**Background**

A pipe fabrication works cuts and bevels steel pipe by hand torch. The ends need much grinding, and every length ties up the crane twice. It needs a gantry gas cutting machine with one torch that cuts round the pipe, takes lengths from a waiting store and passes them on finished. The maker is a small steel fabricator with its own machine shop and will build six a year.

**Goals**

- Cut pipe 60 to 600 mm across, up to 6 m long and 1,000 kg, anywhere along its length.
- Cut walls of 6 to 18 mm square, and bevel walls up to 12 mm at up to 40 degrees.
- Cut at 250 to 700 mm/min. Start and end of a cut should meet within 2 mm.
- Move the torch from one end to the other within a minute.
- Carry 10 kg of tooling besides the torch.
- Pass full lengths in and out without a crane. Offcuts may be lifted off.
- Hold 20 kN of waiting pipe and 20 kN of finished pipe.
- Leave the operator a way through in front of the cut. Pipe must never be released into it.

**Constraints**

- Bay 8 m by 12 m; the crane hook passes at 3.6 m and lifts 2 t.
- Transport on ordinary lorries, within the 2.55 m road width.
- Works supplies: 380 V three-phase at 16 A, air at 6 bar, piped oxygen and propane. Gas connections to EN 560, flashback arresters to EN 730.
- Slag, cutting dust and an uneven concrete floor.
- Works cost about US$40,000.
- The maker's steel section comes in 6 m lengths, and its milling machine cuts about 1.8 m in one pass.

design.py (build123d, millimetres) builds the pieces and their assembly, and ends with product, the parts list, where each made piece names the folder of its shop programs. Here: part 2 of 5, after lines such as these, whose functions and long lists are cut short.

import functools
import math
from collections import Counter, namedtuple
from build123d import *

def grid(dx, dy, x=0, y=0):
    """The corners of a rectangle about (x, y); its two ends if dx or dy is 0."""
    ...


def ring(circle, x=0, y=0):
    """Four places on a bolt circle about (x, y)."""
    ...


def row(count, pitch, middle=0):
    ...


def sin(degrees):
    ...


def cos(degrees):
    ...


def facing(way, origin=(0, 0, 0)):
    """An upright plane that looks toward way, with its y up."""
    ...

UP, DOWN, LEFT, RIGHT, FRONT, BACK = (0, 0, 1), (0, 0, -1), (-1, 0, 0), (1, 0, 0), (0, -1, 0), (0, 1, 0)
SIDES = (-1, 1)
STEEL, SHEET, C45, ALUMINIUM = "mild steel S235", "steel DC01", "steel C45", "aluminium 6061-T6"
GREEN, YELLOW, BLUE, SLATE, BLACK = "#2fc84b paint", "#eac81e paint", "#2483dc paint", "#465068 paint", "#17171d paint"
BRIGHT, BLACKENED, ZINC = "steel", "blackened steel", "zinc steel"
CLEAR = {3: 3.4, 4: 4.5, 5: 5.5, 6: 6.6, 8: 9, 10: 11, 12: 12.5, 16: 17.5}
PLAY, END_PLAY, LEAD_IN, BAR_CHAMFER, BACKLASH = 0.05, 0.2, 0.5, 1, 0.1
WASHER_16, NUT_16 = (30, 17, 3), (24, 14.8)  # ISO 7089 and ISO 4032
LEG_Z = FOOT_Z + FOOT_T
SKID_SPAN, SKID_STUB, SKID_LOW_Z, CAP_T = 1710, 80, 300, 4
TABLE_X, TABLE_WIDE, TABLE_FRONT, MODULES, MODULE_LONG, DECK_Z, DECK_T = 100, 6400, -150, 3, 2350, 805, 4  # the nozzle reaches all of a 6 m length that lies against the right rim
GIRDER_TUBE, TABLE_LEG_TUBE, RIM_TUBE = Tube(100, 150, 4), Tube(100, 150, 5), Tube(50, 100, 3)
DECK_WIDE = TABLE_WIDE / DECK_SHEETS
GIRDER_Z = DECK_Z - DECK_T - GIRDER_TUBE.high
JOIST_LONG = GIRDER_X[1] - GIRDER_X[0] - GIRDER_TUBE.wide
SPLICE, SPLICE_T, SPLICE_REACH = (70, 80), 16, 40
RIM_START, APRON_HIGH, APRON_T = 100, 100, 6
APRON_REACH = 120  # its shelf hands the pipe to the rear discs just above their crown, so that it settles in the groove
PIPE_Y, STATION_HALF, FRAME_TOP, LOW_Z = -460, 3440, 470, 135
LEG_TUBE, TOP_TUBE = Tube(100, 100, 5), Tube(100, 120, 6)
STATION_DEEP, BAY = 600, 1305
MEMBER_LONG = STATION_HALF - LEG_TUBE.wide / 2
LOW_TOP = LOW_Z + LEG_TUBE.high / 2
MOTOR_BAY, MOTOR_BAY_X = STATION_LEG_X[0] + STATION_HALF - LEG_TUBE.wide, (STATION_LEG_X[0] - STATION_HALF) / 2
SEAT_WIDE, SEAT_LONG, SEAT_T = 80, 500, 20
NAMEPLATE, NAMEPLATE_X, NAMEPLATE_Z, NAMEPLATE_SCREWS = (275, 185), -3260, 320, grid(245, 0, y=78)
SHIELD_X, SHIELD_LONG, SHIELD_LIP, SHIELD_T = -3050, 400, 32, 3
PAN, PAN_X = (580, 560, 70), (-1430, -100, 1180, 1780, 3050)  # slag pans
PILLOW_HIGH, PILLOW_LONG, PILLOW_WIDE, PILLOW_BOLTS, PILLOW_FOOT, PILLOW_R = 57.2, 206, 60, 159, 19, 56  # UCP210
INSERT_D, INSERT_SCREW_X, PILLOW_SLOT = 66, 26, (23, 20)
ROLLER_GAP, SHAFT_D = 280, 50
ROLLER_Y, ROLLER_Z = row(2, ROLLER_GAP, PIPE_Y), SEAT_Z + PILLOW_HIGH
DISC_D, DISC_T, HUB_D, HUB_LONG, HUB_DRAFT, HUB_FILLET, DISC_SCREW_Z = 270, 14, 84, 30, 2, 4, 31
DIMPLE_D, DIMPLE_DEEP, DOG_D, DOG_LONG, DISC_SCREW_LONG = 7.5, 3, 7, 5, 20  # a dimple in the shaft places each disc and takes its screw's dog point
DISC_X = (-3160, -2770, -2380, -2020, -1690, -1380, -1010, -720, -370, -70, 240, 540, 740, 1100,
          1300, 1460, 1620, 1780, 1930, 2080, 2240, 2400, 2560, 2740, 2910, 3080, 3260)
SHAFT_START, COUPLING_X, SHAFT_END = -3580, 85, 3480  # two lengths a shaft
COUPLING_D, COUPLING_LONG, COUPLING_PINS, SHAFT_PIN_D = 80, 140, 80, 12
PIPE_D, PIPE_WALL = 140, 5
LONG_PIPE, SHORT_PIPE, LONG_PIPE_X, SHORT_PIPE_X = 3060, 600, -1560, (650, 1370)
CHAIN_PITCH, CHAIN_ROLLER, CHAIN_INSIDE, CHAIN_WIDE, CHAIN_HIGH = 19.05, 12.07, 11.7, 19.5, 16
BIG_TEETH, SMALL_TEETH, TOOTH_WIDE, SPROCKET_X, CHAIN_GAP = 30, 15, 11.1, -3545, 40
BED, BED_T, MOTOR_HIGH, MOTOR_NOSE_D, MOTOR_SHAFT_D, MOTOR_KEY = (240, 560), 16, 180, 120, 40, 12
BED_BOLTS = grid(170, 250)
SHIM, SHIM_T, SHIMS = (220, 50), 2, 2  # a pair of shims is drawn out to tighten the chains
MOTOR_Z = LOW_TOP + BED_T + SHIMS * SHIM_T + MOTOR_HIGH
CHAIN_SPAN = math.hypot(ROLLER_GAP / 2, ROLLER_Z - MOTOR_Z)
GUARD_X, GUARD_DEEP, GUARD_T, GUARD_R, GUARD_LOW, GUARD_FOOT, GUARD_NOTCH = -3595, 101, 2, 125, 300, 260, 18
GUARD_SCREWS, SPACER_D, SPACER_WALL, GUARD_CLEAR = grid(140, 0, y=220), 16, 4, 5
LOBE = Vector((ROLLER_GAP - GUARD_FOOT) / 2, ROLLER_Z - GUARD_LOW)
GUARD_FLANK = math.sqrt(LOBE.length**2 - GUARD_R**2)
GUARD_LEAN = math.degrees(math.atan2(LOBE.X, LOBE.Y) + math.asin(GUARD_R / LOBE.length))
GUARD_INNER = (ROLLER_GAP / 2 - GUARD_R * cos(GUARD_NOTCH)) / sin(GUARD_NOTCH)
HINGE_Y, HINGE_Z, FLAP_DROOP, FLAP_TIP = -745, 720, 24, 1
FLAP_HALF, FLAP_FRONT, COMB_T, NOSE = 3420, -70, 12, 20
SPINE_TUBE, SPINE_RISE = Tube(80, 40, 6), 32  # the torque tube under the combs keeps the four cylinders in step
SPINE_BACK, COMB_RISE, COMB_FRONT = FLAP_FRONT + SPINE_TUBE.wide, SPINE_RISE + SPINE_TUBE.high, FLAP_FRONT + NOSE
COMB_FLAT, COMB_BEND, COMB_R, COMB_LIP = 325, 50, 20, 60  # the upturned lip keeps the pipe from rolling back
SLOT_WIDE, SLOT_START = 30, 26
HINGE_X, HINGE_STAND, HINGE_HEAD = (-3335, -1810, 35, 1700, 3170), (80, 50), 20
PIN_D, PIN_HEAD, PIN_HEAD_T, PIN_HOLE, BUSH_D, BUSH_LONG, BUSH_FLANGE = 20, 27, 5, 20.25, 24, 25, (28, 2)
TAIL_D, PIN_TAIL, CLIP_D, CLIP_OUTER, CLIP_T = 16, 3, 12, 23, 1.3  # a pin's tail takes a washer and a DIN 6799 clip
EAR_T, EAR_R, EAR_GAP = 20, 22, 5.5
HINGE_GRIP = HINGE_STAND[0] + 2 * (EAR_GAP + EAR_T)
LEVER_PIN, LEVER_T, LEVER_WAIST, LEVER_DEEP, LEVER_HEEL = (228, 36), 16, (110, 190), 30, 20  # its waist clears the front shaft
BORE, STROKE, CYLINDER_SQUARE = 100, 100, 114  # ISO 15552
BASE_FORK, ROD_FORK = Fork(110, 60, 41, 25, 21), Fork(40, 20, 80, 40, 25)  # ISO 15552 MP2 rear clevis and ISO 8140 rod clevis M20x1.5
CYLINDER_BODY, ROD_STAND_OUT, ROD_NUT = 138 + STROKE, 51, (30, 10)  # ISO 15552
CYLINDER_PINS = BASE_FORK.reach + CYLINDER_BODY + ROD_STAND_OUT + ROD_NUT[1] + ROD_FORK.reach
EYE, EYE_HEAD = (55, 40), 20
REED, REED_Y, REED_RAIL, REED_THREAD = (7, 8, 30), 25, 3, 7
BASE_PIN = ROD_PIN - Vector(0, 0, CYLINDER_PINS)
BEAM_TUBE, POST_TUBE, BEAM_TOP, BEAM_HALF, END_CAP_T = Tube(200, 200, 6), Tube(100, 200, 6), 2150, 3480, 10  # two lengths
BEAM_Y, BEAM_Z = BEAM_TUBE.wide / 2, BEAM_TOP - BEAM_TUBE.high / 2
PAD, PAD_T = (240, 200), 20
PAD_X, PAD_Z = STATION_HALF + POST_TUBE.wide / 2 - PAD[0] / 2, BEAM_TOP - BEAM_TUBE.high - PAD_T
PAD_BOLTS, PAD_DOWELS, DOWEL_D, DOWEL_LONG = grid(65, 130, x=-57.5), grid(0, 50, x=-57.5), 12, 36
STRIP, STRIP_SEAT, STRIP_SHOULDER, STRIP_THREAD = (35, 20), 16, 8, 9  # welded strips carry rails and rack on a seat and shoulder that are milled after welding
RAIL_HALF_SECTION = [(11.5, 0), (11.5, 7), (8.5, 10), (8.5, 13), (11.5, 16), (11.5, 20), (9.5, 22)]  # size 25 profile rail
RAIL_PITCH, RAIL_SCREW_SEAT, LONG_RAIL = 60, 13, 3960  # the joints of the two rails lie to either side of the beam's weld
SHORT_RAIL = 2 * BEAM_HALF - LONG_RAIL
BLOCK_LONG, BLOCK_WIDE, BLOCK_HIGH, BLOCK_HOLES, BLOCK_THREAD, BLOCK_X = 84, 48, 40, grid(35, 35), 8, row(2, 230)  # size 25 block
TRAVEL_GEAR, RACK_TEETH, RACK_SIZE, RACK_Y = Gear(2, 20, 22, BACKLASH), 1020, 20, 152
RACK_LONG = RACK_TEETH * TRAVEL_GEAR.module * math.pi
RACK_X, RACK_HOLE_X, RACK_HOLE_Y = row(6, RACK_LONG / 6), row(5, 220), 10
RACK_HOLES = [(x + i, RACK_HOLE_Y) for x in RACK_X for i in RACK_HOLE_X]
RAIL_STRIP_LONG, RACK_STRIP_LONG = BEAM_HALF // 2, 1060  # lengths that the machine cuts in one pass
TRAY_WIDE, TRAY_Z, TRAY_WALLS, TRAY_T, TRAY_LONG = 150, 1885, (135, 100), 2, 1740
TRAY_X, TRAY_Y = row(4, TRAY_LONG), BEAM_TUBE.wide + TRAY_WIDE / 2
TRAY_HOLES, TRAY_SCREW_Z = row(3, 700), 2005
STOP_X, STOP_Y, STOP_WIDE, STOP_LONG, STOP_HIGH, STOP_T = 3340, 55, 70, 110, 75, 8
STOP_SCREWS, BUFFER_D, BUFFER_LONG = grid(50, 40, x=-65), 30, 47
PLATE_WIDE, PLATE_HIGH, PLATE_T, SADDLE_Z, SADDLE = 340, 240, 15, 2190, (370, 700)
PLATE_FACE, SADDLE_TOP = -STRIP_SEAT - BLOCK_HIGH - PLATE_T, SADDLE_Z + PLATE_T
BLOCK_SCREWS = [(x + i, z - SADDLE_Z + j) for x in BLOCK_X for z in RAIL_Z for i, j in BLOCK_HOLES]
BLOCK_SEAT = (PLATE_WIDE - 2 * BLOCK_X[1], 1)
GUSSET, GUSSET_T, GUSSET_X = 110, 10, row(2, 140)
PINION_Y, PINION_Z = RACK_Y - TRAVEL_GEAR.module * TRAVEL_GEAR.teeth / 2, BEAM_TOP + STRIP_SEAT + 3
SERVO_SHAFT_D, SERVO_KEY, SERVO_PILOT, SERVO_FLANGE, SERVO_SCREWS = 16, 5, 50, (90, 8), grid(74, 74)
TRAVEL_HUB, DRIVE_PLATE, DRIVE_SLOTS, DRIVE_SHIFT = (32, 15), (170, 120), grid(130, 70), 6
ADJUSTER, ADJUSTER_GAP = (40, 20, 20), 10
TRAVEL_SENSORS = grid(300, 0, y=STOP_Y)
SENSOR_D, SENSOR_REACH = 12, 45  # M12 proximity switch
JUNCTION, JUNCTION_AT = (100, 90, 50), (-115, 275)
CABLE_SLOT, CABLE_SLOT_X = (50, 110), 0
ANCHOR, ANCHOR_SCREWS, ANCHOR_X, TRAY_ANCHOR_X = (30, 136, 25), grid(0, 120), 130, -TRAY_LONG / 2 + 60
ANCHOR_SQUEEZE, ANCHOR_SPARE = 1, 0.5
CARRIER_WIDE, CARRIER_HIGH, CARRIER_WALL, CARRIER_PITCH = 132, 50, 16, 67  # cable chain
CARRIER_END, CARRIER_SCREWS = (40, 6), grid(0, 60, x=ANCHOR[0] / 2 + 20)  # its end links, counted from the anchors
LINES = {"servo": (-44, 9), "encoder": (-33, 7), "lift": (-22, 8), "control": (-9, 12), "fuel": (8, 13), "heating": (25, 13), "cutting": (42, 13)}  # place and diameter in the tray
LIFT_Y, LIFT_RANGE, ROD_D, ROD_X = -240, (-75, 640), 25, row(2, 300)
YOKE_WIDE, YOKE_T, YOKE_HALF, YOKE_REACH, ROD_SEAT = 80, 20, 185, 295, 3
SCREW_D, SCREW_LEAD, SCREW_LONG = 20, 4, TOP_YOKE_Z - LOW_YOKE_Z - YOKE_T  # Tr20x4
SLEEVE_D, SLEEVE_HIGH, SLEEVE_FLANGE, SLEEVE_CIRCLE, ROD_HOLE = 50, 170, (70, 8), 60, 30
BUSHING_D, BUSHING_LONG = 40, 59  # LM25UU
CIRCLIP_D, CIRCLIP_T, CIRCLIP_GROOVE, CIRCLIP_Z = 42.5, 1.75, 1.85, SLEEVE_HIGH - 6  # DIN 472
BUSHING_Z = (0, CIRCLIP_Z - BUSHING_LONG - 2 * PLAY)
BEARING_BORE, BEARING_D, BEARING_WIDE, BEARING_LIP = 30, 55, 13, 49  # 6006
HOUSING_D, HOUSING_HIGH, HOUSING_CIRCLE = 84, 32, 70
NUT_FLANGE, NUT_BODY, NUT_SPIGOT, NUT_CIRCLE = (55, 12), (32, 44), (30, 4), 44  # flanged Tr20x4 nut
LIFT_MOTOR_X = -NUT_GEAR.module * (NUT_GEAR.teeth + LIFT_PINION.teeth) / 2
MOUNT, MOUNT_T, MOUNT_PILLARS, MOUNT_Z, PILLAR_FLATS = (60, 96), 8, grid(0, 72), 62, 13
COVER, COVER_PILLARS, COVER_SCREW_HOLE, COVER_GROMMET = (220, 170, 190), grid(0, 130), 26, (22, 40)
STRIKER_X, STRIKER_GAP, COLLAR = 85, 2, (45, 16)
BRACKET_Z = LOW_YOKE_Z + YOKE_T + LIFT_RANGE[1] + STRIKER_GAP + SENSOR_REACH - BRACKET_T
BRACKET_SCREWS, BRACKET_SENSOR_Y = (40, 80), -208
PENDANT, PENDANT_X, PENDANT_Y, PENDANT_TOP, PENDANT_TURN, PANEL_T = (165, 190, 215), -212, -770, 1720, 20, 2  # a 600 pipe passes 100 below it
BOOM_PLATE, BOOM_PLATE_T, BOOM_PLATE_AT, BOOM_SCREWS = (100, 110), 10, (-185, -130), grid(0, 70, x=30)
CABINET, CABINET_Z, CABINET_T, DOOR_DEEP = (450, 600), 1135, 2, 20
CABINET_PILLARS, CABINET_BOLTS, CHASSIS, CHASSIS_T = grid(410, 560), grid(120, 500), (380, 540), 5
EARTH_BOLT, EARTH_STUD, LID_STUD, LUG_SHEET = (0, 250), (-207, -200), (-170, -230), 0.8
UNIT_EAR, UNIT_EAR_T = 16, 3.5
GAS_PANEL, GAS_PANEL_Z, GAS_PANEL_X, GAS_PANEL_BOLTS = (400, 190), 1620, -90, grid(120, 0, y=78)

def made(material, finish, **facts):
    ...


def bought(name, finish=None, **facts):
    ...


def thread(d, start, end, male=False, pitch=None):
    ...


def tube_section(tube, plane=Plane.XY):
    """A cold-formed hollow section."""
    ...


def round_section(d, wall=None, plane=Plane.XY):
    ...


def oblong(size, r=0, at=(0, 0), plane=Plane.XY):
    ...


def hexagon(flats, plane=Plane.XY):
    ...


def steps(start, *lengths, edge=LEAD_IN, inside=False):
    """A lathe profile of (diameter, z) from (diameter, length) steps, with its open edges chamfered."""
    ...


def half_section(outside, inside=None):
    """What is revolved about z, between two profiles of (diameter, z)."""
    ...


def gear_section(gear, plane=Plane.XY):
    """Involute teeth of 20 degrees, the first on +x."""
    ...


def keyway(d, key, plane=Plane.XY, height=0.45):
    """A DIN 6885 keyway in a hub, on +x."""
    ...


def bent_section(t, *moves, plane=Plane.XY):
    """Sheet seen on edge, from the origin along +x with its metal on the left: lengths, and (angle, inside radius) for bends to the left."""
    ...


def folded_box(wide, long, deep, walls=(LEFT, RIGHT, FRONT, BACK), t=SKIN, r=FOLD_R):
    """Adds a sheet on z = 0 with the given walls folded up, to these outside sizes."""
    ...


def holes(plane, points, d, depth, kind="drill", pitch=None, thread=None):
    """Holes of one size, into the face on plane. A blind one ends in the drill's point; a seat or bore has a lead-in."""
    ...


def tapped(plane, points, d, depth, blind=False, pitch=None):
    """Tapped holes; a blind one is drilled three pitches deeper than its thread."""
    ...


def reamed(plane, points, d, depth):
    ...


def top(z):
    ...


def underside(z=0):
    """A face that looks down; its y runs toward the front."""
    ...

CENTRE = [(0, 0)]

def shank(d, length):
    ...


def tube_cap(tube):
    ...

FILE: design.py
# ======== Table


@made(STEEL, GREEN)
def make_table_girder():
    with BuildPart() as girder:
        extrude(tube_section(GIRDER_TUBE, Plane.XZ), MODULE_LONG / 2, both=True)
    return girder.part


@made(STEEL, GREEN)
def make_table_joist():
    with BuildPart() as joist:
        extrude(tube_section(RIM_TUBE, Plane.YZ), JOIST_LONG / 2, both=True)
    return joist.part


@made(STEEL, GREEN)
def make_table_leg():
    with BuildPart() as leg:
        extrude(tube_section(TABLE_LEG_TUBE), GIRDER_Z - LEG_Z)
    return leg.part


@made(STEEL, "#6fdc7c paint")
def make_deck_sheet():
    with BuildPart() as sheet:
        extrude(oblong((DECK_WIDE, MODULE_LONG)), DECK_T)
    return sheet.part


@made(STEEL, GREEN)
def make_side_rim():
    with BuildPart() as rim:
        extrude(tube_section(RIM_TUBE, Plane.XZ), MODULE_LONG / 2, both=True)
    return rim.part


@made(STEEL, GREEN)
def make_front_side_rim():
    with BuildPart() as rim:
        extrude(tube_section(RIM_TUBE, Plane.XZ), (MODULE_LONG - RIM_START) / 2, both=True)
    return rim.part


@made(STEEL, GREEN)
def make_splice_lug():
    """Stands out from a girder's end, with its welded edge at x = -SPLICE_REACH."""
    with BuildPart() as lug:
        with BuildSketch() as outline:
            with Locations((-SPLICE_REACH, 0)):
                Rectangle(*SPLICE, align=(Align.MIN, Align.CENTER))
            chamfer(outline.vertices().group_by(Axis.X)[-1], 15)
        extrude(amount=SPLICE_T)
        holes(top(SPLICE_T), CENTRE, CLEAR[16], SPLICE_T)
    return lug.part


@made(STEEL, GREEN)
def make_back_rim():
    with BuildPart() as rim:
        extrude(tube_section(RIM_TUBE, Plane.YZ), (TABLE_WIDE - 2 * RIM_TUBE.wide) / 4, both=True)
    return rim.part


@made(STEEL, GREEN)
def make_rim_cap():
    return tube_cap(RIM_TUBE)


@made(STEEL, GREEN)
def make_girder_cap():
    return tube_cap(GIRDER_TUBE)


@made(STEEL, "#6f5b4e paint")
def make_table_apron():
    """The top of its shelf lies on z = 0, and the shelf's free edge on y = 0."""
    with BuildPart() as apron:
        extrude(bent_section(APRON_T, APRON_REACH - 2 * APRON_T, (90, APRON_T), APRON_HIGH - 2 * APRON_T, plane=Plane.YZ), TABLE_WIDE / 4, both=True)
    return apron.part


# ======== Station frame


@made(STEEL, GREEN)
def make_top_member():
    with BuildPart() as member:
        extrude(tube_section(TOP_TUBE, Plane.YZ), MEMBER_LONG / 2, both=True)
    return member.part


@made(STEEL, GREEN)
def make_nameplate_member():
    with BuildPart() as member:
        extrude(tube_section(TOP_TUBE, Plane.YZ), MEMBER_LONG / 2, both=True)
        face = facing(FRONT, (NAMEPLATE_X + MEMBER_LONG / 2, -TOP_TUBE.wide / 2, NAMEPLATE_Z - FRAME_TOP + TOP_TUBE.high / 2))
        tapped(face, NAMEPLATE_SCREWS, 6, TOP_TUBE.wall)
    return member.part


@made(STEEL, GREEN)
def make_station_leg():
    with BuildPart() as leg:
        extrude(tube_section(LEG_TUBE), FRAME_TOP - TOP_TUBE.high - LEG_Z)
    return leg.part


@made(STEEL, GREEN)
def make_station_stand():
    with BuildPart() as stand:
        extrude(tube_section(LEG_TUBE), FRAME_TOP - LEG_Z)
    return stand.part


@made(STEEL, GREEN)
def make_low_member():
    with BuildPart() as member:
        extrude(tube_section(LEG_TUBE, Plane.YZ), (BAY - LEG_TUBE.wide) / 2, both=True)
    return member.part


@made(STEEL, GREEN)
def make_bed_member():
    with BuildPart() as member:
        extrude(tube_section(LEG_TUBE, Plane.YZ), MOTOR_BAY / 2, both=True)
    return member.part


@made(STEEL, GREEN)
def make_cross_tie():
    with BuildPart() as tie:
        extrude(tube_section(LEG_TUBE, Plane.XZ), STATION_DEEP / 2 - LEG_TUBE.wide, both=True)
    return tie.part


@made(STEEL, GREEN)
def make_post_tie():
    with BuildPart() as tie:
        extrude(tube_section(LEG_TUBE, Plane.XZ), -PIPE_Y - STATION_DEEP / 2)
    return tie.part


@made(STEEL, GREEN)
def make_bearer():
    with BuildPart() as bearer:
        extrude(tube_section(TOP_TUBE, Plane.XZ), STATION_DEEP / 2 - CAP_T, both=True)
    return bearer.part


@made(STEEL, GREEN)
def make_guard_bearer():
    with BuildPart() as bearer:
        extrude(tube_section(TOP_TUBE, Plane.XZ), STATION_DEEP / 2 - CAP_T, both=True)
        tapped(facing(LEFT, (-TOP_TUBE.wide / 2, 0, GUARD_LOW - FRAME_TOP - TOP_TUBE.high / 2)), GUARD_SCREWS, 6, TOP_TUBE.wall)
    return bearer.part


@made(STEEL, GREEN)
def make_bearer_cap():
    with BuildPart() as cap:
        extrude(oblong(TOP_TUBE, 2 * TOP_TUBE.wall), CAP_T)
        Hole(3)  # vent
    return cap.part


@made(STEEL, GREEN)
def make_pillow_seat():
    with BuildPart() as seat:
        extrude(oblong((SEAT_WIDE, SEAT_LONG), 5), SEAT_T)
        tapped(top(SEAT_T), [(0, y + j) for y in row(2, ROLLER_GAP) for j in row(2, PILLOW_BOLTS)], 16, SEAT_T)
    return seat.part


@made(STEEL, GREEN)
def make_motor_bed():
    with BuildPart() as bed:
        extrude(oblong(BED, 10), BED_T)
        tapped(top(BED_T), BED_BOLTS, 16, BED_T)
    return bed.part


@made(SHEET, ZINC)
def make_motor_shim():
    """Its slots are open to the side, so that it comes out with the bolts only slackened."""
    with BuildPart() as shim:
        with BuildSketch():
            RectangleRounded(*SHIM, 3)
            with Locations(*((x, -SHIM[1] / 2) for x, y in BED_BOLTS if y > 0)):
                SlotCenterToCenter(SHIM[1], CLEAR[16], rotation=90, mode=Mode.SUBTRACT)
        extrude(amount=SHIM_T)
    return shim.part


@made("aluminium 5052-H32", "aluminium")
def make_nameplate():
    with BuildPart() as plate:
        extrude(oblong(NAMEPLATE, 6), PANEL_T)
        with Locations(*NAMEPLATE_SCREWS):
            Hole(CLEAR[6] / 2)
    return plate.part


@made(STEEL, BLACK)
def make_motor_shield():
    """Hangs over both top members and keeps slag off the gearmotor."""
    with BuildPart() as shield:
        folded_box(SHIELD_LONG, STATION_DEEP + 2 * SHIELD_T + 2, SHIELD_LIP, (FRONT, BACK), SHIELD_T, SHIELD_T)
    return shield.part


@made(STEEL, BLACK)
def make_slag_pan():
    with BuildPart() as pan:
        folded_box(*PAN, t=SHIELD_T, r=SHIELD_T)
    return pan.part


# ======== Rollers and their drive


@made("ductile iron", "#8a7430 paint")
def make_roller_disc():
    tip = HUB_D - 2 * HUB_LONG * sin(HUB_DRAFT) / cos(HUB_DRAFT)
    with BuildPart() as disc:
        rim = steps(0, (DISC_D, DISC_T), edge=1)
        revolve(half_section(rim + [(HUB_D, DISC_T), (tip, DISC_T + HUB_LONG)], steps(0, (SHAFT_D + PLAY, DISC_T + HUB_LONG), inside=True)), Axis.Z)
        fillet(disc.edges().filter_by(GeomType.CIRCLE).filter_by(lambda e: abs(e.radius - HUB_D / 2) < 0.01), HUB_FILLET)
        tapped(facing(RIGHT, (HUB_D / 2, 0, DISC_SCREW_Z)), CENTRE, 10, (HUB_D - SHAFT_D) / 2 + 3)
    return disc.part


def roller_shaft(end, pins):
    """From the coupling's middle to x = end, with its cross pin holes and a dimple for each disc."""
    crown = top(SHAFT_D / 2).shift_origin((-COUPLING_X, 0, SHAFT_D / 2))
    with BuildPart() as shaft:
        extrude(round_section(SHAFT_D, plane=Plane.YZ), end - COUPLING_X)
        chamfer(shaft.edges().filter_by(GeomType.CIRCLE), LEAD_IN)
        reamed(crown, [(x, 0) for x in pins], SHAFT_PIN_D, SHAFT_D)
        holes(crown, [(x + DISC_T / 2 - DISC_SCREW_Z, 0) for x in DISC_X if (x < COUPLING_X) == (end < COUPLING_X)], DIMPLE_D, DIMPLE_DEEP, "blind")
    return shaft.part


@made(C45, BRIGHT)
def make_drive_shaft():
    return roller_shaft(SHAFT_START, (SPROCKET_X, COUPLING_X - COUPLING_PINS / 2))


@made(C45, BRIGHT)
def make_tail_shaft():
    return roller_shaft(SHAFT_END, (COUPLING_X + COUPLING_PINS / 2,))


@made(C45, BLACKENED)
def make_shaft_coupling():
    with BuildPart() as coupling:
        revolve(half_section(steps(-COUPLING_LONG / 2, (COUPLING_D, COUPLING_LONG), edge=1),
                             steps(-COUPLING_LONG / 2, (SHAFT_D + PLAY, COUPLING_LONG), edge=1, inside=True)), Axis.Z)
        reamed(facing(RIGHT, (COUPLING_D / 2, 0, 0)), grid(0, COUPLING_PINS), SHAFT_PIN_D, COUPLING_D)
    return coupling.part


PILLOW = "pillow block ball bearing UCP210, sealed"


@bought(PILLOW, "#27324a paint", material="cast iron", grams=1900)
def make_pillow_block():
    with BuildPart() as block:
        extrude(oblong((PILLOW_WIDE, PILLOW_LONG), 12, plane=top(-PILLOW_HIGH)), PILLOW_FOOT)
        with BuildSketch(Plane.YZ):
            Circle(PILLOW_R)
            Rectangle(2 * PILLOW_R, PILLOW_HIGH, align=(Align.CENTER, Align.MAX))
        extrude(amount=19, both=True)
        extrude(round_section(INSERT_D + 2 * PLAY, plane=Plane.YZ), PILLOW_WIDE, both=True, mode=Mode.SUBTRACT)
        extrude(round_section(INSERT_D + 14 + 2 * PLAY, plane=Plane.YZ), 8 + PLAY, both=True, mode=Mode.SUBTRACT)
        with BuildSketch(top(-PILLOW_HIGH)), GridLocations(0, PILLOW_BOLTS, 1, 2):
            SlotOverall(*PILLOW_SLOT, rotation=90)
        extrude(amount=PILLOW_FOOT, mode=Mode.SUBTRACT)
    return block.part


@bought(PILLOW, BRIGHT, material="steel", grams=800, threads=[thread(8, (INSERT_SCREW_X, 0, INSERT_D / 2), (INSERT_SCREW_X, 0, SHAFT_D / 2))])
def make_pillow_bearing():
    with BuildPart() as bearing:
        extrude(round_section(INSERT_D, plane=Plane.YZ.offset(-19)), 51.6)
        extrude(round_section(INSERT_D + 14, plane=Plane.YZ), 8, both=True)
        extrude(round_section(SHAFT_D + 0.02, plane=Plane.YZ), PILLOW_WIDE, both=True, mode=Mode.SUBTRACT)
        tapped(top(INSERT_D / 2), [(INSERT_SCREW_X, 0)], 8, 12)
    return bearing.part


ROLLER_MOTOR = "three-phase motor 1.5 kW 380 V, 1440 rpm, with 20 N m brake, encoder and 100:1 helical gearbox"


@bought(ROLLER_MOTOR, "#7d8496 paint", material="cast iron", grams=52000)
def make_roller_gearmotor():
    nose = SPROCKET_X - MOTOR_BAY_X + 50
    with BuildPart() as motor:
        extrude(oblong((220, 300), 12, plane=top(-MOTOR_HIGH)), PILLOW_FOOT)
        extrude(oblong((200, MOTOR_HIGH + 70), 40, (0, (70 - MOTOR_HIGH) / 2 + 5), Plane.YZ.offset(-150)), 260)
        extrude(round_section(MOTOR_NOSE_D, plane=Plane.YZ.offset(nose)), -nose - 150)
        for x, d, length in ((110, 200, 20), (130, 170, 200), (330, 182, 130), (460, 70, 40)):  # flange, motor, fan cowl over the brake, encoder
            extrude(round_section(d, plane=Plane.YZ.offset(x).shift_origin((x, 0, -35))), length)
        extrude(oblong((110, 100), 8, (230, -35), Plane.XZ.offset(-80)), -55)  # terminal box
        extrude(round_section(MOTOR_SHAFT_D + 2 * PLAY, plane=Plane.YZ.offset(nose)), 150, mode=Mode.SUBTRACT)
        with Locations(*BED_BOLTS):
            Hole(CLEAR[16] / 2)
    return motor.part


@bought(ROLLER_MOTOR, BRIGHT, material="steel", grams=2300)
def make_roller_gearmotor_shaft():
    with BuildPart() as shaft:
        extrude(round_section(MOTOR_SHAFT_D, plane=top(-30)), 230 - PLAY)
        extrude(keyway(MOTOR_SHAFT_D, MOTOR_KEY, top(-28), 0.4), 56)
    return shaft.part


def pitch_radius(teeth):
    return CHAIN_PITCH / 2 / sin(180 / teeth)


def sprocket_section(teeth, plane):
    r = pitch_radius(teeth)
    with BuildSketch(plane) as section:
        Circle(r + 4.5)
        with PolarLocations(r, teeth):
            Circle(CHAIN_ROLLER / 2 + 0.05, mode=Mode.SUBTRACT)
            Polygon((-2.5, -5.5), (6, -9.3), (6, 9.3), (-2.5, 5.5), align=None, mode=Mode.SUBTRACT)
    return section.sketch


@bought("chain sprocket 12B-1, 30 teeth, bore 50", BLACKENED, material="steel", grams=2700)
def make_roller_sprocket():
    with BuildPart() as sprocket:
        extrude(sprocket_section(BIG_TEETH, top(CHAIN_GAP / 2)), TOOTH_WIDE / 2, both=True)
        extrude(round_section(COUPLING_D, plane=top(CHAIN_GAP / 2)), -CHAIN_GAP / 2 - 14)
        Hole(SHAFT_D / 2 + 0.01)
        reamed(facing(RIGHT, (COUPLING_D / 2, 0, 0)), CENTRE, SHAFT_PIN_D, COUPLING_D)
    return sprocket.part


@bought("double chain sprocket for two 12B-1 chains, 15 teeth, bore 40", BLACKENED, material="steel", grams=1300,
        threads=[thread(8, (35, 0, 0), (MOTOR_SHAFT_D / 2 + 3.3, 0, 0))])
def make_drive_sprocket():
    with BuildPart() as sprocket:
        for side in SIDES:
            extrude(sprocket_section(SMALL_TEETH, top(side * CHAIN_GAP / 2)), TOOTH_WIDE / 2, both=True)
        extrude(round_section(70), CHAIN_GAP / 2, both=True)
        Hole(MOTOR_SHAFT_D / 2 + 0.01)
        extrude(keyway(MOTOR_SHAFT_D, MOTOR_KEY), CHAIN_GAP, both=True, mode=Mode.SUBTRACT)
        tapped(facing(RIGHT, (35, 0, 0)), CENTRE, 8, 13)
    return sprocket.part


@bought("roller chain 12B-1, 56 links", BLACKENED, material="steel", grams=1250)
def make_roller_chain():
    """Its side plates are drawn as two bands, with rollers in the free runs"""
    small, big = pitch_radius(SMALL_TEETH), pitch_radius(BIG_TEETH)
    lean = math.degrees(math.asin((big - small) / CHAIN_SPAN))
    on = lambda r, y, side: Vector(side * r * cos(lean), y - r * sin(lean))
    with BuildPart() as chain:
        with BuildSketch(top(-CHAIN_WIDE / 2), top(CHAIN_INSIDE / 2)):
            for grow, mode in ((CHAIN_HIGH / 2, Mode.ADD), (-CHAIN_HIGH / 2, Mode.SUBTRACT)):
                with BuildLine():
                    low, high = ([on(r + grow, y, side) for side in SIDES] for r, y in ((small, 0), (big, CHAIN_SPAN)))
                    ThreePointArc(low[0], (0, -small - grow), low[1])
                    Line(low[1], high[1])
                    ThreePointArc(high[1], (0, CHAIN_SPAN + big + grow), high[0])
                    Line(high[0], low[0])
                make_face(mode=mode)
        extrude(amount=(CHAIN_WIDE - CHAIN_INSIDE) / 2)
        runs = [(on(small, 0, side), on(big, CHAIN_SPAN, side)) for side in SIDES]
        with Locations(*(a + (b - a).normalized() * CHAIN_PITCH * k for a, b in runs for k in range(2, 14))):
            Cylinder(CHAIN_ROLLER / 2, CHAIN_INSIDE)
    return chain.part


def guard_outline():
    """The right half of the guard: its foot, where flank and notch meet the lobe, the lobe's crown and the notch."""
    lobe = Vector(ROLLER_GAP / 2, LOBE.Y)
    inner = lobe + Vector(-cos(GUARD_NOTCH), sin(GUARD_NOTCH)) * GUARD_R
    return [Vector(GUARD_FOOT / 2, 0), lobe + Vector(cos(GUARD_LEAN), -sin(GUARD_LEAN)) * GUARD_R, lobe + Vector(0, GUARD_R), inner,
            inner - Vector(sin(GUARD_NOTCH), cos(GUARD_NOTCH)) * GUARD_INNER]


def guard_section():
    foot, flank, crown, inner, notch = guard_outline()
    with BuildSketch() as section:
        with BuildLine():
            Polyline((0, 0), foot, flank)
            ThreePointArc(flank, crown, inner)
            Line(inner, notch)
            mirror(about=Plane.YZ)
        make_face()
        with Locations(*GUARD_SCREWS):
            Circle(CLEAR[6] / 2, mode=Mode.SUBTRACT)
    return section.sketch


@made(SHEET, YELLOW)
def make_guard_face():
    with BuildPart() as face:
        extrude(guard_section(), GUARD_T)
    return face.part


@made(SHEET, YELLOW)
def make_guard_back():
    """Shuts the guard toward the frame, round the shafts and the gearmotor's nose"""
    with BuildPart() as back:
        extrude(guard_section(), GUARD_T)
        holes(top(GUARD_T), grid(ROLLER_GAP, 0, y=ROLLER_Z - GUARD_LOW), SHAFT_D + 2 * GUARD_CLEAR, GUARD_T)
        holes(top(GUARD_T), [(0, MOTOR_Z - GUARD_LOW)], MOTOR_NOSE_D + 2 * GUARD_CLEAR, GUARD_T)
    return back.part


@made(SHEET, YELLOW)
def make_guard_floor():
    with BuildPart() as floor:
        extrude(oblong((GUARD_FOOT - 3 * GUARD_T, GUARD_DEEP)), GUARD_T)
    return floor.part


@made(SHEET, YELLOW)
def make_guard_band():
    with BuildPart() as band:
        extrude(bent_section(GUARD_T, GUARD_FLANK, (180 + GUARD_LEAN - GUARD_NOTCH, GUARD_R - GUARD_T), GUARD_INNER - 1, plane=Plane.XZ), GUARD_DEEP / 2, both=True)
    return band.part


@made(STEEL, YELLOW)
def make_guard_spacer():
    with BuildPart() as spacer:
        extrude(round_section(SPACER_D, SPACER_WALL), GUARD_DEEP)
    return spacer.part


@bought("steel pipe 140 x 5", "#8b7f88 paint", material="steel", grams=51000, prop=True)
def make_long_pipe():
    with BuildPart() as pipe:
        extrude(round_section(PIPE_D, PIPE_WALL, Plane.YZ), LONG_PIPE / 2, both=True)
    return pipe.part


@bought("steel pipe 140 x 5, cut length", "#b3a6b4 paint", material="steel", grams=10000, prop=True)
def make_short_pipe():
    with BuildPart() as pipe:
        extrude(round_section(PIPE_D, PIPE_WALL, Plane.YZ), SHORT_PIPE / 2, both=True)
    return pipe.part


# ======== Kick-out flap


def comb(side):
    """Half of the flap, with a slot for each pair of discs."""
    with BuildPart() as plate:
        extrude(bent_section(COMB_T, COMB_FLAT, (COMB_BEND, COMB_R), COMB_LIP, plane=Plane.YZ.shift_origin((0, COMB_FRONT, 0))), side * FLAP_HALF)
        with BuildSketch():
            with Locations(*((x, SLOT_START + COMB_FLAT) for x in DISC_X if x * side > 0)):
                SlotOverall(2 * COMB_FLAT, SLOT_WIDE, rotation=90)
        extrude(amount=2 * COMB_LIP, mode=Mode.SUBTRACT)
    return plate.part


@made(STEEL, BLACK)
def make_left_comb():
    return comb(-1)


@made(STEEL, BLACK)
def make_right_comb():
    return comb(1)


@made(STEEL, GREEN)
def make_flap_nose():
    with BuildPart() as nose:
        extrude(oblong((NOSE, COMB_T), plane=Plane.YZ), FLAP_HALF / 2, both=True)
    return nose.part


@made(STEEL, BLACK)
def make_flap_spine():
    with BuildPart() as spine:
        extrude(tube_section(SPINE_TUBE, Plane.YZ), FLAP_HALF / 2, both=True)
    return spine.part


SPINE_SEAT = [(SPINE_BACK, COMB_RISE), (SPINE_BACK, SPINE_RISE), (FLAP_FRONT + 2 * SPINE_TUBE.wall, SPINE_RISE)]  # where an ear or a lever takes hold of the spine


@made(STEEL, GREEN)
def make_flap_ear():
    with BuildPart() as ear:
        with BuildSketch():
            Circle(EAR_R)
            Polygon((EAR_R, 0), (EAR_R, COMB_RISE), *SPINE_SEAT, (SPINE_SEAT[-1][0], EAR_R), (-EAR_R * cos(45), -EAR_R * sin(45)), align=None)
        extrude(amount=EAR_T)
        holes(top(EAR_T), CENTRE, PIN_HOLE, EAR_T)
    return ear.part


@made(STEEL, GREEN)
def make_flap_lever():
    """Leads a cylinder's push into the spine, and stiffens the comb's finger over it."""
    (reach, rise), waist, heel = LEVER_PIN, COMB_RISE - LEVER_DEEP, SPINE_RISE - LEVER_HEEL
    with BuildPart() as lever:
        with BuildSketch():
            with Locations(LEVER_PIN):
                Circle(EAR_R)
            Polygon((reach + EAR_R, rise), (reach + EAR_R, COMB_RISE), *SPINE_SEAT, (SPINE_SEAT[-1][0], heel), (SPINE_BACK, heel), *((y, waist) for y in LEVER_WAIST),
                    (reach - EAR_R * cos(45), rise - EAR_R * sin(45)), align=None)
        extrude(amount=LEVER_T)
        holes(top(LEVER_T), [LEVER_PIN], PIN_HOLE, LEVER_T)
    return lever.part


@made(STEEL, GREEN)
def make_cylinder_eye():
    with BuildPart() as eye:
        extrude(oblong(EYE, plane=top(EYE_HEAD)), round(LOW_TOP - BASE_PIN.Z, 1) - EYE_HEAD)
        holes(facing(RIGHT, (EYE[0] / 2, 0, 0)), CENTRE, PIN_HOLE, EYE[0])
    return eye.part


@made(STEEL, "#2b2f40 paint")
def make_hinge_stand():
    with BuildPart() as stand:
        extrude(oblong(HINGE_STAND, plane=top(HINGE_HEAD)), FRAME_TOP - HINGE_Z - HINGE_HEAD)
        reamed(facing(RIGHT, (HINGE_STAND[0] / 2, 0, 0)), CENTRE, BUSH_D, HINGE_STAND[0])
        chamfer(stand.edges().filter_by(GeomType.CIRCLE), LEAD_IN)
    return stand.part


@bought("sintered bronze flanged bush 20x24x25, flange 28x2", "bronze", material="bronze", grams=26)
def make_hinge_bush():
    """The flange's seat is on z = 0."""
    with BuildPart() as bush:
        revolve(half_section(steps(-BUSH_FLANGE[1], BUSH_FLANGE, (BUSH_D + 0.03, BUSH_LONG - BUSH_FLANGE[1]), edge=0.3), steps(-BUSH_FLANGE[1], (PIN_D, BUSH_LONG), edge=0.3, inside=True)), Axis.Z)
    return bush.part


def headed_pin(grip):
    """The head's underside is on z = 0. Past the grip comes the washer, and then the groove for the clip."""
    shank, tail = grip + END_PLAY, WASHER_16[2] + CLIP_T + PLAY + PIN_TAIL
    with BuildPart() as pin:
        revolve(half_section(steps(-shank - tail, (TAIL_D, tail), (PIN_D - PLAY, shank), (PIN_HEAD, PIN_HEAD_T))), Axis.Z)
        extrude(round_section(PIN_D, (PIN_D - CLIP_D) / 2, top(-shank - WASHER_16[2])), -CLIP_T - PLAY, mode=Mode.SUBTRACT)
    return pin.part


@made(C45, BLACKENED)
def make_hinge_pin():
    return headed_pin(HINGE_GRIP)


@made(C45, BLACKENED)
def make_cylinder_pin():
    return headed_pin(BASE_FORK.wide)


@made(C45, BLACKENED)
def make_clevis_pin():
    return headed_pin(ROD_FORK.wide)


AIR_CYLINDER = "pneumatic cylinder ISO 15552, bore 100, stroke 100, 6 bar, cushioned, magnetic piston and switch rail, with MP2 rear clevis, ISO 8140 rod clevis and port throttles"
PISTON_Z, PISTON_T, PISTON_ROD, CYLINDER_CAP, BARREL_SQUARE = 90, 40, 25, 40, CYLINDER_SQUARE - 6
BARREL_ENDS = (BASE_FORK.reach, BASE_FORK.reach + CYLINDER_BODY)
PORT_Z = (BARREL_ENDS[0] + 22, BARREL_ENDS[1] - 22)
REED_SEATS = [facing(LEFT, (-BARREL_SQUARE / 2 - REED_RAIL, REED_Y, PISTON_Z + PISTON_T / 2 + z)) for z in (0, STROKE)]  # flap down, flap up


def clevis(fork, plane):
    """Adds a fork about a pin along x on the plane's origin, with its back toward the plane's y."""
    with BuildSketch(plane) as outline:
        with Locations((0, -fork.nose)):
            Rectangle(2 * PIN_D, fork.nose + fork.reach, align=(Align.CENTER, Align.MIN))
        chamfer(outline.vertices().group_by(Axis.Y)[0], 10)
    extrude(outline.sketch, fork.wide / 2, both=True)
    extrude(oblong((3 * PIN_D, 2 * fork.throat), plane=plane), fork.gap / 2, both=True, mode=Mode.SUBTRACT)
    extrude(round_section(PIN_D, plane=plane), fork.wide, both=True, mode=Mode.SUBTRACT)


@bought(AIR_CYLINDER, "aluminium", material="aluminium", grams=5000, threads=[thread(3, seat.origin, seat.offset(-REED_THREAD).origin) for seat in REED_SEATS])
def make_air_cylinder():
    with BuildPart() as barrel:
        clevis(BASE_FORK, Plane.YZ)
        extrude(oblong((BARREL_SQUARE, BARREL_SQUARE), 22, plane=top(BARREL_ENDS[0])), CYLINDER_BODY)
        extrude(oblong((2 * REED_RAIL, REED[1]), at=(-BARREL_SQUARE / 2, REED_Y), plane=top(BARREL_ENDS[0])), CYLINDER_BODY)
        for seat in REED_SEATS:
            holes(seat, CENTRE, 3, REED_THREAD)
        for z, way in zip(BARREL_ENDS, (1, -1)):
            extrude(oblong((CYLINDER_SQUARE, CYLINDER_SQUARE), 8, plane=top(z)), way * CYLINDER_CAP)
        extrude(round_section(55, plane=top(BARREL_ENDS[1])), 38)
        for z in PORT_Z:
            extrude(round_section(18, plane=facing(BACK, (0, CYLINDER_SQUARE / 2, z))), 20)
        extrude(round_section(BORE, plane=top(PISTON_Z)), STROKE + PISTON_T, mode=Mode.SUBTRACT)
        extrude(round_section(PISTON_ROD + 2 * PLAY, plane=top(PISTON_Z)), CYLINDER_BODY, mode=Mode.SUBTRACT)
    return barrel.part


@bought(AIR_CYLINDER, "chrome", material="steel", grams=2200)
def make_air_cylinder_rod():
    shoulder = CYLINDER_PINS - ROD_FORK.reach
    with BuildPart() as rod:
        clevis(ROD_FORK, Plane((0, 0, CYLINDER_PINS), x_dir=FRONT, z_dir=RIGHT))
        extrude(hexagon(ROD_NUT[0], top(shoulder)), -ROD_NUT[1])
        extrude(round_section(BORE - 2 * PLAY, plane=top(PISTON_Z)), PISTON_T)
        extrude(round_section(PISTON_ROD, plane=top(PISTON_Z)), shoulder - PISTON_Z)
    return rod.part


@bought("reed switch 24 V 0.5 A for a cylinder's rail", "black plastic", material="PA6", grams=10)
def make_flap_switch():
    with BuildPart() as switch:
        extrude(oblong(REED[1:], 1), REED[0])
        Hole(CLEAR[3] / 2)
    return switch.part


# ======== Posts and beam


@made(STEEL, GREEN)
def make_right_post():
    with BuildPart() as post:
        extrude(tube_section(POST_TUBE), PAD_Z - PAD_T - LEG_Z)
    return post.part


@made(STEEL, GREEN)
def make_left_post():
    with BuildPart() as post:
        extrude(tube_section(POST_TUBE), PAD_Z - PAD_T - LEG_Z)
        for z, bolts in ((CABINET_Z, [*CABINET_BOLTS, EARTH_BOLT]), (GAS_PANEL_Z, GAS_PANEL_BOLTS)):
            tapped(facing(LEFT, (-POST_TUBE.wide / 2, 0, z - LEG_Z)), bolts, 6, POST_TUBE.wall)
    return post.part


@made(STEEL, GREEN)
def make_post_cap():
    with BuildPart() as cap:
        extrude(oblong(PAD, 12), PAD_T)
        holes(top(PAD_T), PAD_BOLTS, CLEAR[16], PAD_T)
        reamed(top(PAD_T), PAD_DOWELS, DOWEL_D, PAD_T)
    return cap.part


@made(STEEL, GREEN)
def make_beam_pad():
    with BuildPart() as pad:
        extrude(oblong(PAD, 12), PAD_T)
        tapped(top(PAD_T), PAD_BOLTS, 16, PAD_T)
        reamed(top(PAD_T), PAD_DOWELS, DOWEL_D, PAD_T)
    return pad.part


def beam_half(side):
    """From the beam's middle outward, with the threads for tray and end stop."""
    half, wall = BEAM_TUBE.wide / 2, BEAM_TUBE.wall
    with BuildPart() as beam:
        extrude(tube_section(BEAM_TUBE, Plane.YZ), side * BEAM_HALF)
        tapped(top(half), [(side * (STOP_X + i), STOP_Y + j - BEAM_Y) for i, j in STOP_SCREWS], 6, wall)
        tapped(facing(BACK, (0, half, TRAY_SCREW_Z - BEAM_Z)), [(-x - i, 0) for x in TRAY_X if x * side > 0 for i in TRAY_HOLES], 6, wall)
    return beam.part


@made(STEEL, GREEN)
def make_left_beam():
    return beam_half(-1)


@made(STEEL, GREEN)
def make_right_beam():
    return beam_half(1)


@made(STEEL, GREEN)
def make_beam_cap():
    with BuildPart() as cap:
        extrude(oblong(BEAM_TUBE, 2 * BEAM_TUBE.wall), END_CAP_T)
    return cap.part


def rail_holes(long):
    return row(long // RAIL_PITCH, RAIL_PITCH)


RAIL_SHOULDER, RACK_SHOULDER = -RAIL_HALF_SECTION[0][0], RACK_HOLE_Y + TRAVEL_GEAR.module - RACK_SIZE


def strip(long, shoulder, places):
    """A seat with its row of threads on y = 0, and the shoulder that sets the line at y = shoulder."""
    with BuildPart() as bar:
        extrude(oblong((long, STRIP[0]), at=(0, shoulder - STRIP_SHOULDER + STRIP[0] / 2)), STRIP[1])
        extrude(oblong((long, STRIP[0]), at=(0, shoulder + STRIP[0] / 2), plane=top(STRIP_SEAT)), STRIP[1], mode=Mode.SUBTRACT)
        tapped(top(STRIP_SEAT), [(x, 0) for x in places], 6, STRIP_THREAD, blind=True)
    return bar.part


@made(STEEL, GREEN)
def make_rail_strip():
    return strip(RAIL_STRIP_LONG, RAIL_SHOULDER, rail_holes(RAIL_STRIP_LONG))


@made(STEEL, GREEN)
def make_rack_strip():
    return strip(RACK_STRIP_LONG, RACK_SHOULDER, RACK_HOLE_X)


def rail_section(grow=0):
    with BuildSketch(Plane.YZ) as section:
        Polygon(*RAIL_HALF_SECTION, *((-y, z) for y, z in RAIL_HALF_SECTION[::-1]), align=None)
        if grow:
            offset(amount=grow, kind=Kind.INTERSECTION)
    return section.sketch


def guide_rail(long):
    high = RAIL_HALF_SECTION[-1][1]
    with BuildPart() as rail:
        extrude(rail_section(), long / 2, both=True)
        with Locations(*((x, 0, high) for x in rail_holes(long))):
            CounterBoreHole(3.5, 5.5, high - RAIL_SCREW_SEAT, high)
    return rail.part


@bought("profile rail, size 25 (HGR25), 3960 long, ground for a butt joint", "#c4c4cc steel", material="steel", grams=12700)
def make_guide_rail():
    return guide_rail(LONG_RAIL)


@bought("profile rail, size 25 (HGR25), 3000 long, ground for a butt joint", "#c4c4cc steel", material="steel", grams=9600)
def make_short_guide_rail():
    return guide_rail(SHORT_RAIL)

@bought("profile rail block, size 25 (HGH25CA), with wipers", BRIGHT, material="steel", grams=510,
        threads=[thread(6, (x, y, BLOCK_HIGH), (x, y, BLOCK_HIGH - BLOCK_THREAD)) for x, y in BLOCK_HOLES])
def make_guide_block():
    with BuildPart() as block:
        extrude(oblong((58, BLOCK_WIDE), plane=top(5.5)), BLOCK_HIGH - 5.5)
        extrude(oblong((BLOCK_LONG, BLOCK_WIDE - 2), 2, plane=top(6)), BLOCK_HIGH - 8)  # return caps and wipers
        extrude(rail_section(0.03), BLOCK_LONG, both=True, mode=Mode.SUBTRACT)
        holes(top(BLOCK_HIGH), BLOCK_HOLES, 6, BLOCK_THREAD)
    return block.part


@bought("gear rack, module 2, 20 x 20, hardened, set of six matched lengths", BLACKENED, material="steel", grams=17700)
def make_rack():
    """The six lengths butt tooth to tooth, and are drawn as one"""
    m, pitch = TRAVEL_GEAR.module, RACK_LONG / RACK_TEETH
    flank = [((pitch / 2 - BACKLASH) / 2 + y * sin(20) / cos(20), y) for y in (-m, 1.25 * m)]
    teeth = [(x + side * half, y) for x in row(RACK_TEETH, pitch) for side in SIDES for half, y in flank[::side]]
    back = [(RACK_LONG / 2, 1.25 * m), (RACK_LONG / 2, RACK_SIZE - m), (-RACK_LONG / 2, RACK_SIZE - m), (-RACK_LONG / 2, 1.25 * m)]
    with BuildPart() as rack:
        extrude(Face(Wire.make_polygon(teeth + back)), RACK_SIZE, dir=UP, clean=False)
        with Locations(*((x, y, RACK_SIZE) for x, y in RACK_HOLES)):
            CounterBoreHole(3.5, 5.5, RACK_SIZE - RAIL_SCREW_SEAT, RACK_SIZE)
    return rack.part


@made(SHEET, "#1c8a38 paint")
def make_cable_tray():
    bend, (back, front) = 2 * TRAY_T, TRAY_WALLS
    with BuildPart() as tray:
        edge = Plane((0, -TRAY_WIDE / 2, back), x_dir=DOWN, z_dir=RIGHT)
        extrude(bent_section(TRAY_T, back - bend, (90, TRAY_T), TRAY_WIDE - 2 * bend, (90, TRAY_T), front - bend, plane=edge), TRAY_LONG / 2, both=True)
        holes(facing(FRONT, (0, -TRAY_WIDE / 2, TRAY_SCREW_Z - TRAY_Z)), [(x, 0) for x in TRAY_HOLES], CLEAR[6], TRAY_T)
        holes(top(TRAY_T), [(TRAY_ANCHOR_X + x, y) for x, y in ANCHOR_SCREWS + CARRIER_SCREWS], CLEAR[6], TRAY_T)
    return tray.part


@made(ALUMINIUM, "aluminium")
def make_cable_anchor():
    """One half of the clamp that grips the hoses and cables at each end of their rolling loop."""
    with BuildPart() as anchor:
        extrude(oblong(ANCHOR), ANCHOR[2])
        holes(top(ANCHOR[2]), ANCHOR_SCREWS, CLEAR[6], ANCHOR[2])
        for y, d in LINES.values():
            extrude(oblong((ANCHOR[0], d + ANCHOR_SPARE), at=(0, y), plane=top(ANCHOR[2])), (ANCHOR_SQUEEZE - d) / 2, mode=Mode.SUBTRACT)
    return anchor.part


@bought("cable chain, 100 x 42 inside, radius 125, 56 links of 67, with two end links", "black plastic", material="PA6-GF30", grams=200,
        threads=[thread(6, (x, y, 0), (x, y, CARRIER_END[1])) for x, y in CARRIER_SCREWS])
def make_cable_chain():
    """One end link, counted from its anchor. The links between, 6 kg, roll in the tray; they bend, so they stand with the cables"""
    with BuildPart() as link:
        with BuildSketch(Plane.XZ.offset(-CARRIER_WIDE / 2), Plane.XZ.offset(CARRIER_WIDE / 2 - CARRIER_WALL)):
            with Locations((ANCHOR[0] / 2, 0)):
                Rectangle(CARRIER_PITCH, CARRIER_HIGH, align=Align.MIN)
        extrude(amount=CARRIER_WALL)
        extrude(oblong((CARRIER_END[0], CARRIER_WIDE), at=((ANCHOR[0] + CARRIER_END[0]) / 2, 0)), CARRIER_END[1])
        tapped(underside(), CARRIER_SCREWS, 6, CARRIER_END[1])
    return link.part


@made(STEEL, YELLOW)
def make_end_stop():
    """Carries the buffer; the travel sensor sees its foot."""
    r = 10
    with BuildPart() as stop:
        extrude(bent_section(STOP_T, STOP_LONG - r - STOP_T, (90, r), STOP_HIGH - r - STOP_T, plane=Plane.XZ.shift_origin((-STOP_LONG, 0, 0))), STOP_WIDE / 2, both=True)
        holes(top(STOP_T), STOP_SCREWS, CLEAR[6], STOP_T)
        tapped(facing(RIGHT, (0, 0, SADDLE_Z + PLATE_T / 2 - BEAM_TOP)), CENTRE, 8, STOP_T)
    return stop.part


@bought("rubber buffer 30 x 47 with M8 stud", "black rubber", material="rubber", grams=45, threads=[thread(8, (0, 0, 0), (0, 0, -STOP_T), True)])
def make_buffer():
    with BuildPart() as buffer:
        revolve(half_section(shank(8, STOP_T) + [(BUFFER_D, 0), (BUFFER_D, BUFFER_LONG - 3), (BUFFER_D - 6, BUFFER_LONG)]), Axis.Z)
    return buffer.part


# ======== Carriage and travel drive


@made(STEEL, "#2f3650 paint")
def make_carriage_plate():
    """Hangs from the saddle: y = 0 is its top edge. The two seats for the blocks, on z = 0, are faced after welding."""
    with BuildPart() as plate:
        extrude(oblong((PLATE_WIDE, PLATE_HIGH), at=(0, -PLATE_HIGH / 2), plane=top(PLATE_T)), -PLATE_T - BLOCK_SEAT[1])
        for x in BLOCK_X:
            extrude(oblong((BLOCK_SEAT[0], PLATE_HIGH), at=(x, -PLATE_HIGH / 2)), -BLOCK_SEAT[1], mode=Mode.SUBTRACT)
        holes(top(PLATE_T), BLOCK_SCREWS, CLEAR[6], PLATE_T)
        tapped(top(PLATE_T), [(0, BRACKET_Z + z - SADDLE_Z) for z in BRACKET_SCREWS], 6, PLATE_T + BLOCK_SEAT[1])
    return plate.part


def moved(points, x=0, y=0):
    return [(x + i, y + j) for i, j in points]


def ears(size):
    """The two screws of a unit, above and below its case."""
    return grid(0, size[1] + UNIT_EAR)


SLEEVE_SCREWS = [p for x in ROD_X for p in ring(SLEEVE_CIRCLE, x, LIFT_Y)]
SADDLE_SCREWS = ring(HOUSING_CIRCLE, 0, LIFT_Y) + moved(MOUNT_PILLARS, LIFT_MOTOR_X, LIFT_Y) + moved(COVER_PILLARS, 0, LIFT_Y)


@made(STEEL, SLATE)
def make_saddle():
    """Lies over the beam: the lift stands on its front, the travel drive on its back."""
    face = top(PLATE_T)
    with BuildPart() as saddle:
        with BuildSketch():
            RectangleRounded(*SADDLE, 10)
            with Locations(*((x, LIFT_Y) for x in ROD_X)):
                Circle(ROD_HOLE / 2, mode=Mode.SUBTRACT)
            with Locations((0, LIFT_Y)):
                Circle(BEARING_LIP / 2, mode=Mode.SUBTRACT)
            with Locations((0, PINION_Y)):
                Circle(SERVO_PILOT / 2 + DRIVE_SHIFT, mode=Mode.SUBTRACT)
            with Locations((CABLE_SLOT_X, TRAY_Y)):
                RectangleRounded(*CABLE_SLOT, 8, mode=Mode.SUBTRACT)
        extrude(amount=PLATE_T)
        holes(face, SADDLE_SCREWS + moved(CARRIER_SCREWS, ANCHOR_X, TRAY_Y), CLEAR[6], PLATE_T)
        holes(face, TRAVEL_SENSORS, CLEAR[SENSOR_D], PLATE_T)
        tapped(face, moved(ears(JUNCTION), *JUNCTION_AT), 4, PLATE_T)
        tapped(face, SLEEVE_SCREWS, 5, PLATE_T)
        tapped(face, moved(ANCHOR_SCREWS, ANCHOR_X, TRAY_Y), 6, PLATE_T)
        tapped(face, moved(DRIVE_SLOTS, 0, PINION_Y) + moved(BOOM_SCREWS, *BOOM_PLATE_AT), 8, PLATE_T)
    return saddle.part


@made(STEEL, "#2f3650 paint")
def make_gusset():
    with BuildPart() as gusset:
        with BuildSketch():
            Polygon((10, 0), (GUSSET, 0), (GUSSET, -15), (15, -GUSSET), (0, -GUSSET), (0, -10), align=None)
        extrude(amount=GUSSET_T)
    return gusset.part


@made(STEEL, SLATE)
def make_drive_plate():
    """Shifts on its slots to set the pinion's mesh."""
    with BuildPart() as plate:
        with BuildSketch():
            RectangleRounded(*DRIVE_PLATE, 8)
            with Locations(*DRIVE_SLOTS):
                SlotCenterToCenter(DRIVE_SHIFT, CLEAR[8], rotation=90, mode=Mode.SUBTRACT)
        extrude(amount=PLATE_T)
        holes(top(PLATE_T), CENTRE, SERVO_PILOT, PLATE_T, "bore")
        tapped(top(PLATE_T), SERVO_SCREWS, 6, PLATE_T)
    return plate.part


@made(STEEL, SLATE)
def make_mesh_adjuster():
    with BuildPart() as block:
        extrude(oblong(ADJUSTER), ADJUSTER[2])
        tapped(facing(FRONT, (0, -ADJUSTER[1] / 2, ADJUSTER[2] / 2)), CENTRE, 6, ADJUSTER[1])
    return block.part


SERVO = "AC servo motor 400 W, 1.27 N m, 3000 rpm, with absolute encoder and 50:1 right-angle planetary gearbox"
SERVO_Z = SADDLE_TOP + PLATE_T
SERVO_AXIS, SERVO_PLUGS = 94, (120, 165)


@bought(SERVO, "#aeb6bd paint", material="aluminium", grams=3600)
def make_travel_servo():
    with BuildPart() as servo:
        extrude(oblong((SERVO_FLANGE[0], SERVO_FLANGE[0]), 6), SERVO_FLANGE[1])
        revolve(half_section([(SERVO_PILOT - PLAY, -10), (SERVO_PILOT - PLAY, 0), (60, 0), (60, SERVO_AXIS)]), Axis.Z)
        axis = Plane.YZ.shift_origin((0, 0, SERVO_AXIS))
        extrude(oblong((62, 62), 5, plane=axis.offset(-31)), 85)  # bevel stage
        extrude(oblong((60, 60), 8, plane=axis.offset(54)), 95)  # motor
        extrude(round_section(54, plane=axis.offset(149)), 30)  # encoder
        for x in SERVO_PLUGS:
            extrude(oblong((20, 16), 3, plane=facing(BACK, (x, 20, SERVO_AXIS))), 24)
        extrude(round_section(SERVO_SHAFT_D + 2 * PLAY, plane=top(-10)), 52, mode=Mode.SUBTRACT)
        holes(top(SERVO_FLANGE[1]), SERVO_SCREWS, CLEAR[6], SERVO_FLANGE[1])
    return servo.part


@bought(SERVO, BRIGHT, material="steel", grams=170)
def make_travel_servo_shaft():
    """z = 0 is the pinion's lower face."""
    with BuildPart() as shaft:
        extrude(round_section(SERVO_SHAFT_D - 0.01, plane=top(1)), SERVO_Z - PINION_Z + 41 - PLAY)
        extrude(keyway(SERVO_SHAFT_D, SERVO_KEY, top(3), 0.4), 32)
    return shaft.part


def tip_diameter(gear):
    return gear.module * (gear.teeth + 2)


def cut_teeth(gear, z):
    """Leaves only the teeth of a turned blank, from z over the gear's width."""
    gaps = Face(Wire.make_circle(tip_diameter(gear) / 2 + 1, top(z)), [gear_section(gear, top(z)).outer_wire()])
    extrude(gaps, gear.wide, dir=UP, mode=Mode.SUBTRACT)


def blank(gear):
    return tip_diameter(gear) - 0.02, gear.wide


@made("alloy steel 42CrMo4", BLACKENED)
def make_travel_pinion():
    long = TRAVEL_GEAR.wide + TRAVEL_HUB[1]
    with BuildPart() as pinion:
        revolve(half_section(steps(0, blank(TRAVEL_GEAR), TRAVEL_HUB), steps(0, (SERVO_SHAFT_D, long), inside=True)), Axis.Z)
        cut_teeth(TRAVEL_GEAR, 0)
        extrude(keyway(SERVO_SHAFT_D, SERVO_KEY), long, mode=Mode.SUBTRACT)
        tapped(facing(RIGHT, (TRAVEL_HUB[0] / 2, 0, long - TRAVEL_HUB[1] / 2)), CENTRE, 5, 8)
    return pinion.part


@bought("inductive proximity limit switch M12, 24 V, 4 mm on all metals", "nickel", material="brass", grams=40, threads=[thread(SENSOR_D, (0, 0, 0), (0, 0, -SENSOR_REACH), True, 1)])
def make_limit_switch():
    with BuildPart() as switch:
        revolve(half_section(shank(SENSOR_D, SENSOR_REACH) + [(SENSOR_D, 14), (7, 18)]), Axis.Z)
        extrude(hexagon(17), 4)
    return switch.part


def unit_case(size, r=3):
    """Adds the case of a bought unit with its two mounting ears."""
    extrude(oblong(size, r), size[2])
    extrude(oblong((min(size[0] - 2 * r, 30), size[1] + 2 * UNIT_EAR), 3), UNIT_EAR_T)
    holes(top(UNIT_EAR_T), ears(size), CLEAR[4], UNIT_EAR_T)


@bought("terminal box 100 x 90 x 50, IP65, 30 terminals", SLATE, material="aluminium", grams=450)
def make_junction_box():
    with BuildPart() as box:
        unit_case(JUNCTION, 6)
        chamfer(box.edges().group_by(Axis.Z)[-1], 2)
    return box.part


# ======== Lift


@made(STEEL, "#39415a paint")
def make_guide_sleeve():
    with BuildPart() as sleeve:
        revolve(half_section(steps(0, SLEEVE_FLANGE, (SLEEVE_D, SLEEVE_HIGH - SLEEVE_FLANGE[1])),
                             steps(0, (BUSHING_D, BUSHING_LONG), (ROD_HOLE, BUSHING_Z[1] - BUSHING_LONG), (BUSHING_D, SLEEVE_HIGH - BUSHING_Z[1]), inside=True)), Axis.Z)
        extrude(round_section(CIRCLIP_D, plane=top(CIRCLIP_Z)), CIRCLIP_GROOVE, mode=Mode.SUBTRACT)
        holes(underside(), ring(SLEEVE_CIRCLE), CLEAR[5], SLEEVE_FLANGE[1])
    return sleeve.part


@bought("linear ball bushing LM25UU, sealed", BRIGHT, material="steel", grams=220)
def make_ball_bushing():
    with BuildPart() as bushing:
        revolve(half_section(steps(0, (BUSHING_D - 0.02, BUSHING_LONG)), steps(0, (ROD_D + 0.03, BUSHING_LONG), inside=True)), Axis.Z)
    return bushing.part


@bought("internal circlip DIN 472, 40", BLACKENED, material="spring steel", grams=5, flexible=True)
def make_bushing_circlip():
    with BuildPart() as clip:
        extrude(round_section(CIRCLIP_D, 3.9), CIRCLIP_T)
        extrude(oblong((CIRCLIP_D, 12), at=(CIRCLIP_D / 2, 0)), CIRCLIP_T, mode=Mode.SUBTRACT)
    return clip.part


@made("hardened shaft steel", "chrome")
def make_lift_rod():
    long = SCREW_LONG + 2 * ROD_SEAT
    with BuildPart() as rod:
        revolve(half_section(steps(0, (ROD_D, long))), Axis.Z)
        for end in (underside(), top(long)):
            tapped(end, CENTRE, 10, 22, blind=True)
    return rod.part


@bought("shaft collar 25 x 45 x 16", BLACKENED, material="steel", grams=135, threads=[thread(8, (COLLAR[0] / 2, 0, COLLAR[1] / 2), (ROD_D / 2, 0, COLLAR[1] / 2))])
def make_stop_collar():
    with BuildPart() as collar:
        revolve(half_section(steps(0, COLLAR), steps(0, (ROD_D + 0.02, COLLAR[1]), inside=True)), Axis.Z)
        tapped(facing(RIGHT, (COLLAR[0] / 2, 0, COLLAR[1] / 2)), CENTRE, 8, 12)
    return collar.part


LEAD_SCREW = "lead screw Tr20x4, 1325 long, ends tapped, with bronze flange nut"


@bought(LEAD_SCREW, "#9a9aa6 steel", material="steel", grams=2650, threads=[thread(10, (0, 0, 0), (0, 0, 22)), thread(10, (0, 0, SCREW_LONG), (0, 0, SCREW_LONG - 22))])
def make_lead_screw():
    with BuildPart() as screw:
        extrude(round_section(SCREW_D), SCREW_LONG)
        for end in (underside(), top(SCREW_LONG)):
            tapped(end, CENTRE, 10, 22, blind=True)
    return screw.part


@bought(LEAD_SCREW, "bronze", material="bronze", grams=330)
def make_lead_nut():
    with BuildPart() as nut:
        revolve(half_section(steps(-NUT_SPIGOT[1], (NUT_SPIGOT[0] - PLAY, NUT_SPIGOT[1]), NUT_FLANGE, (NUT_BODY[0], NUT_BODY[1] - NUT_FLANGE[1]))), Axis.Z)
        Hole(SCREW_D / 2 + PLAY)
        holes(top(NUT_FLANGE[1]), ring(NUT_CIRCLE), CLEAR[5], NUT_FLANGE[1])
    return nut.part
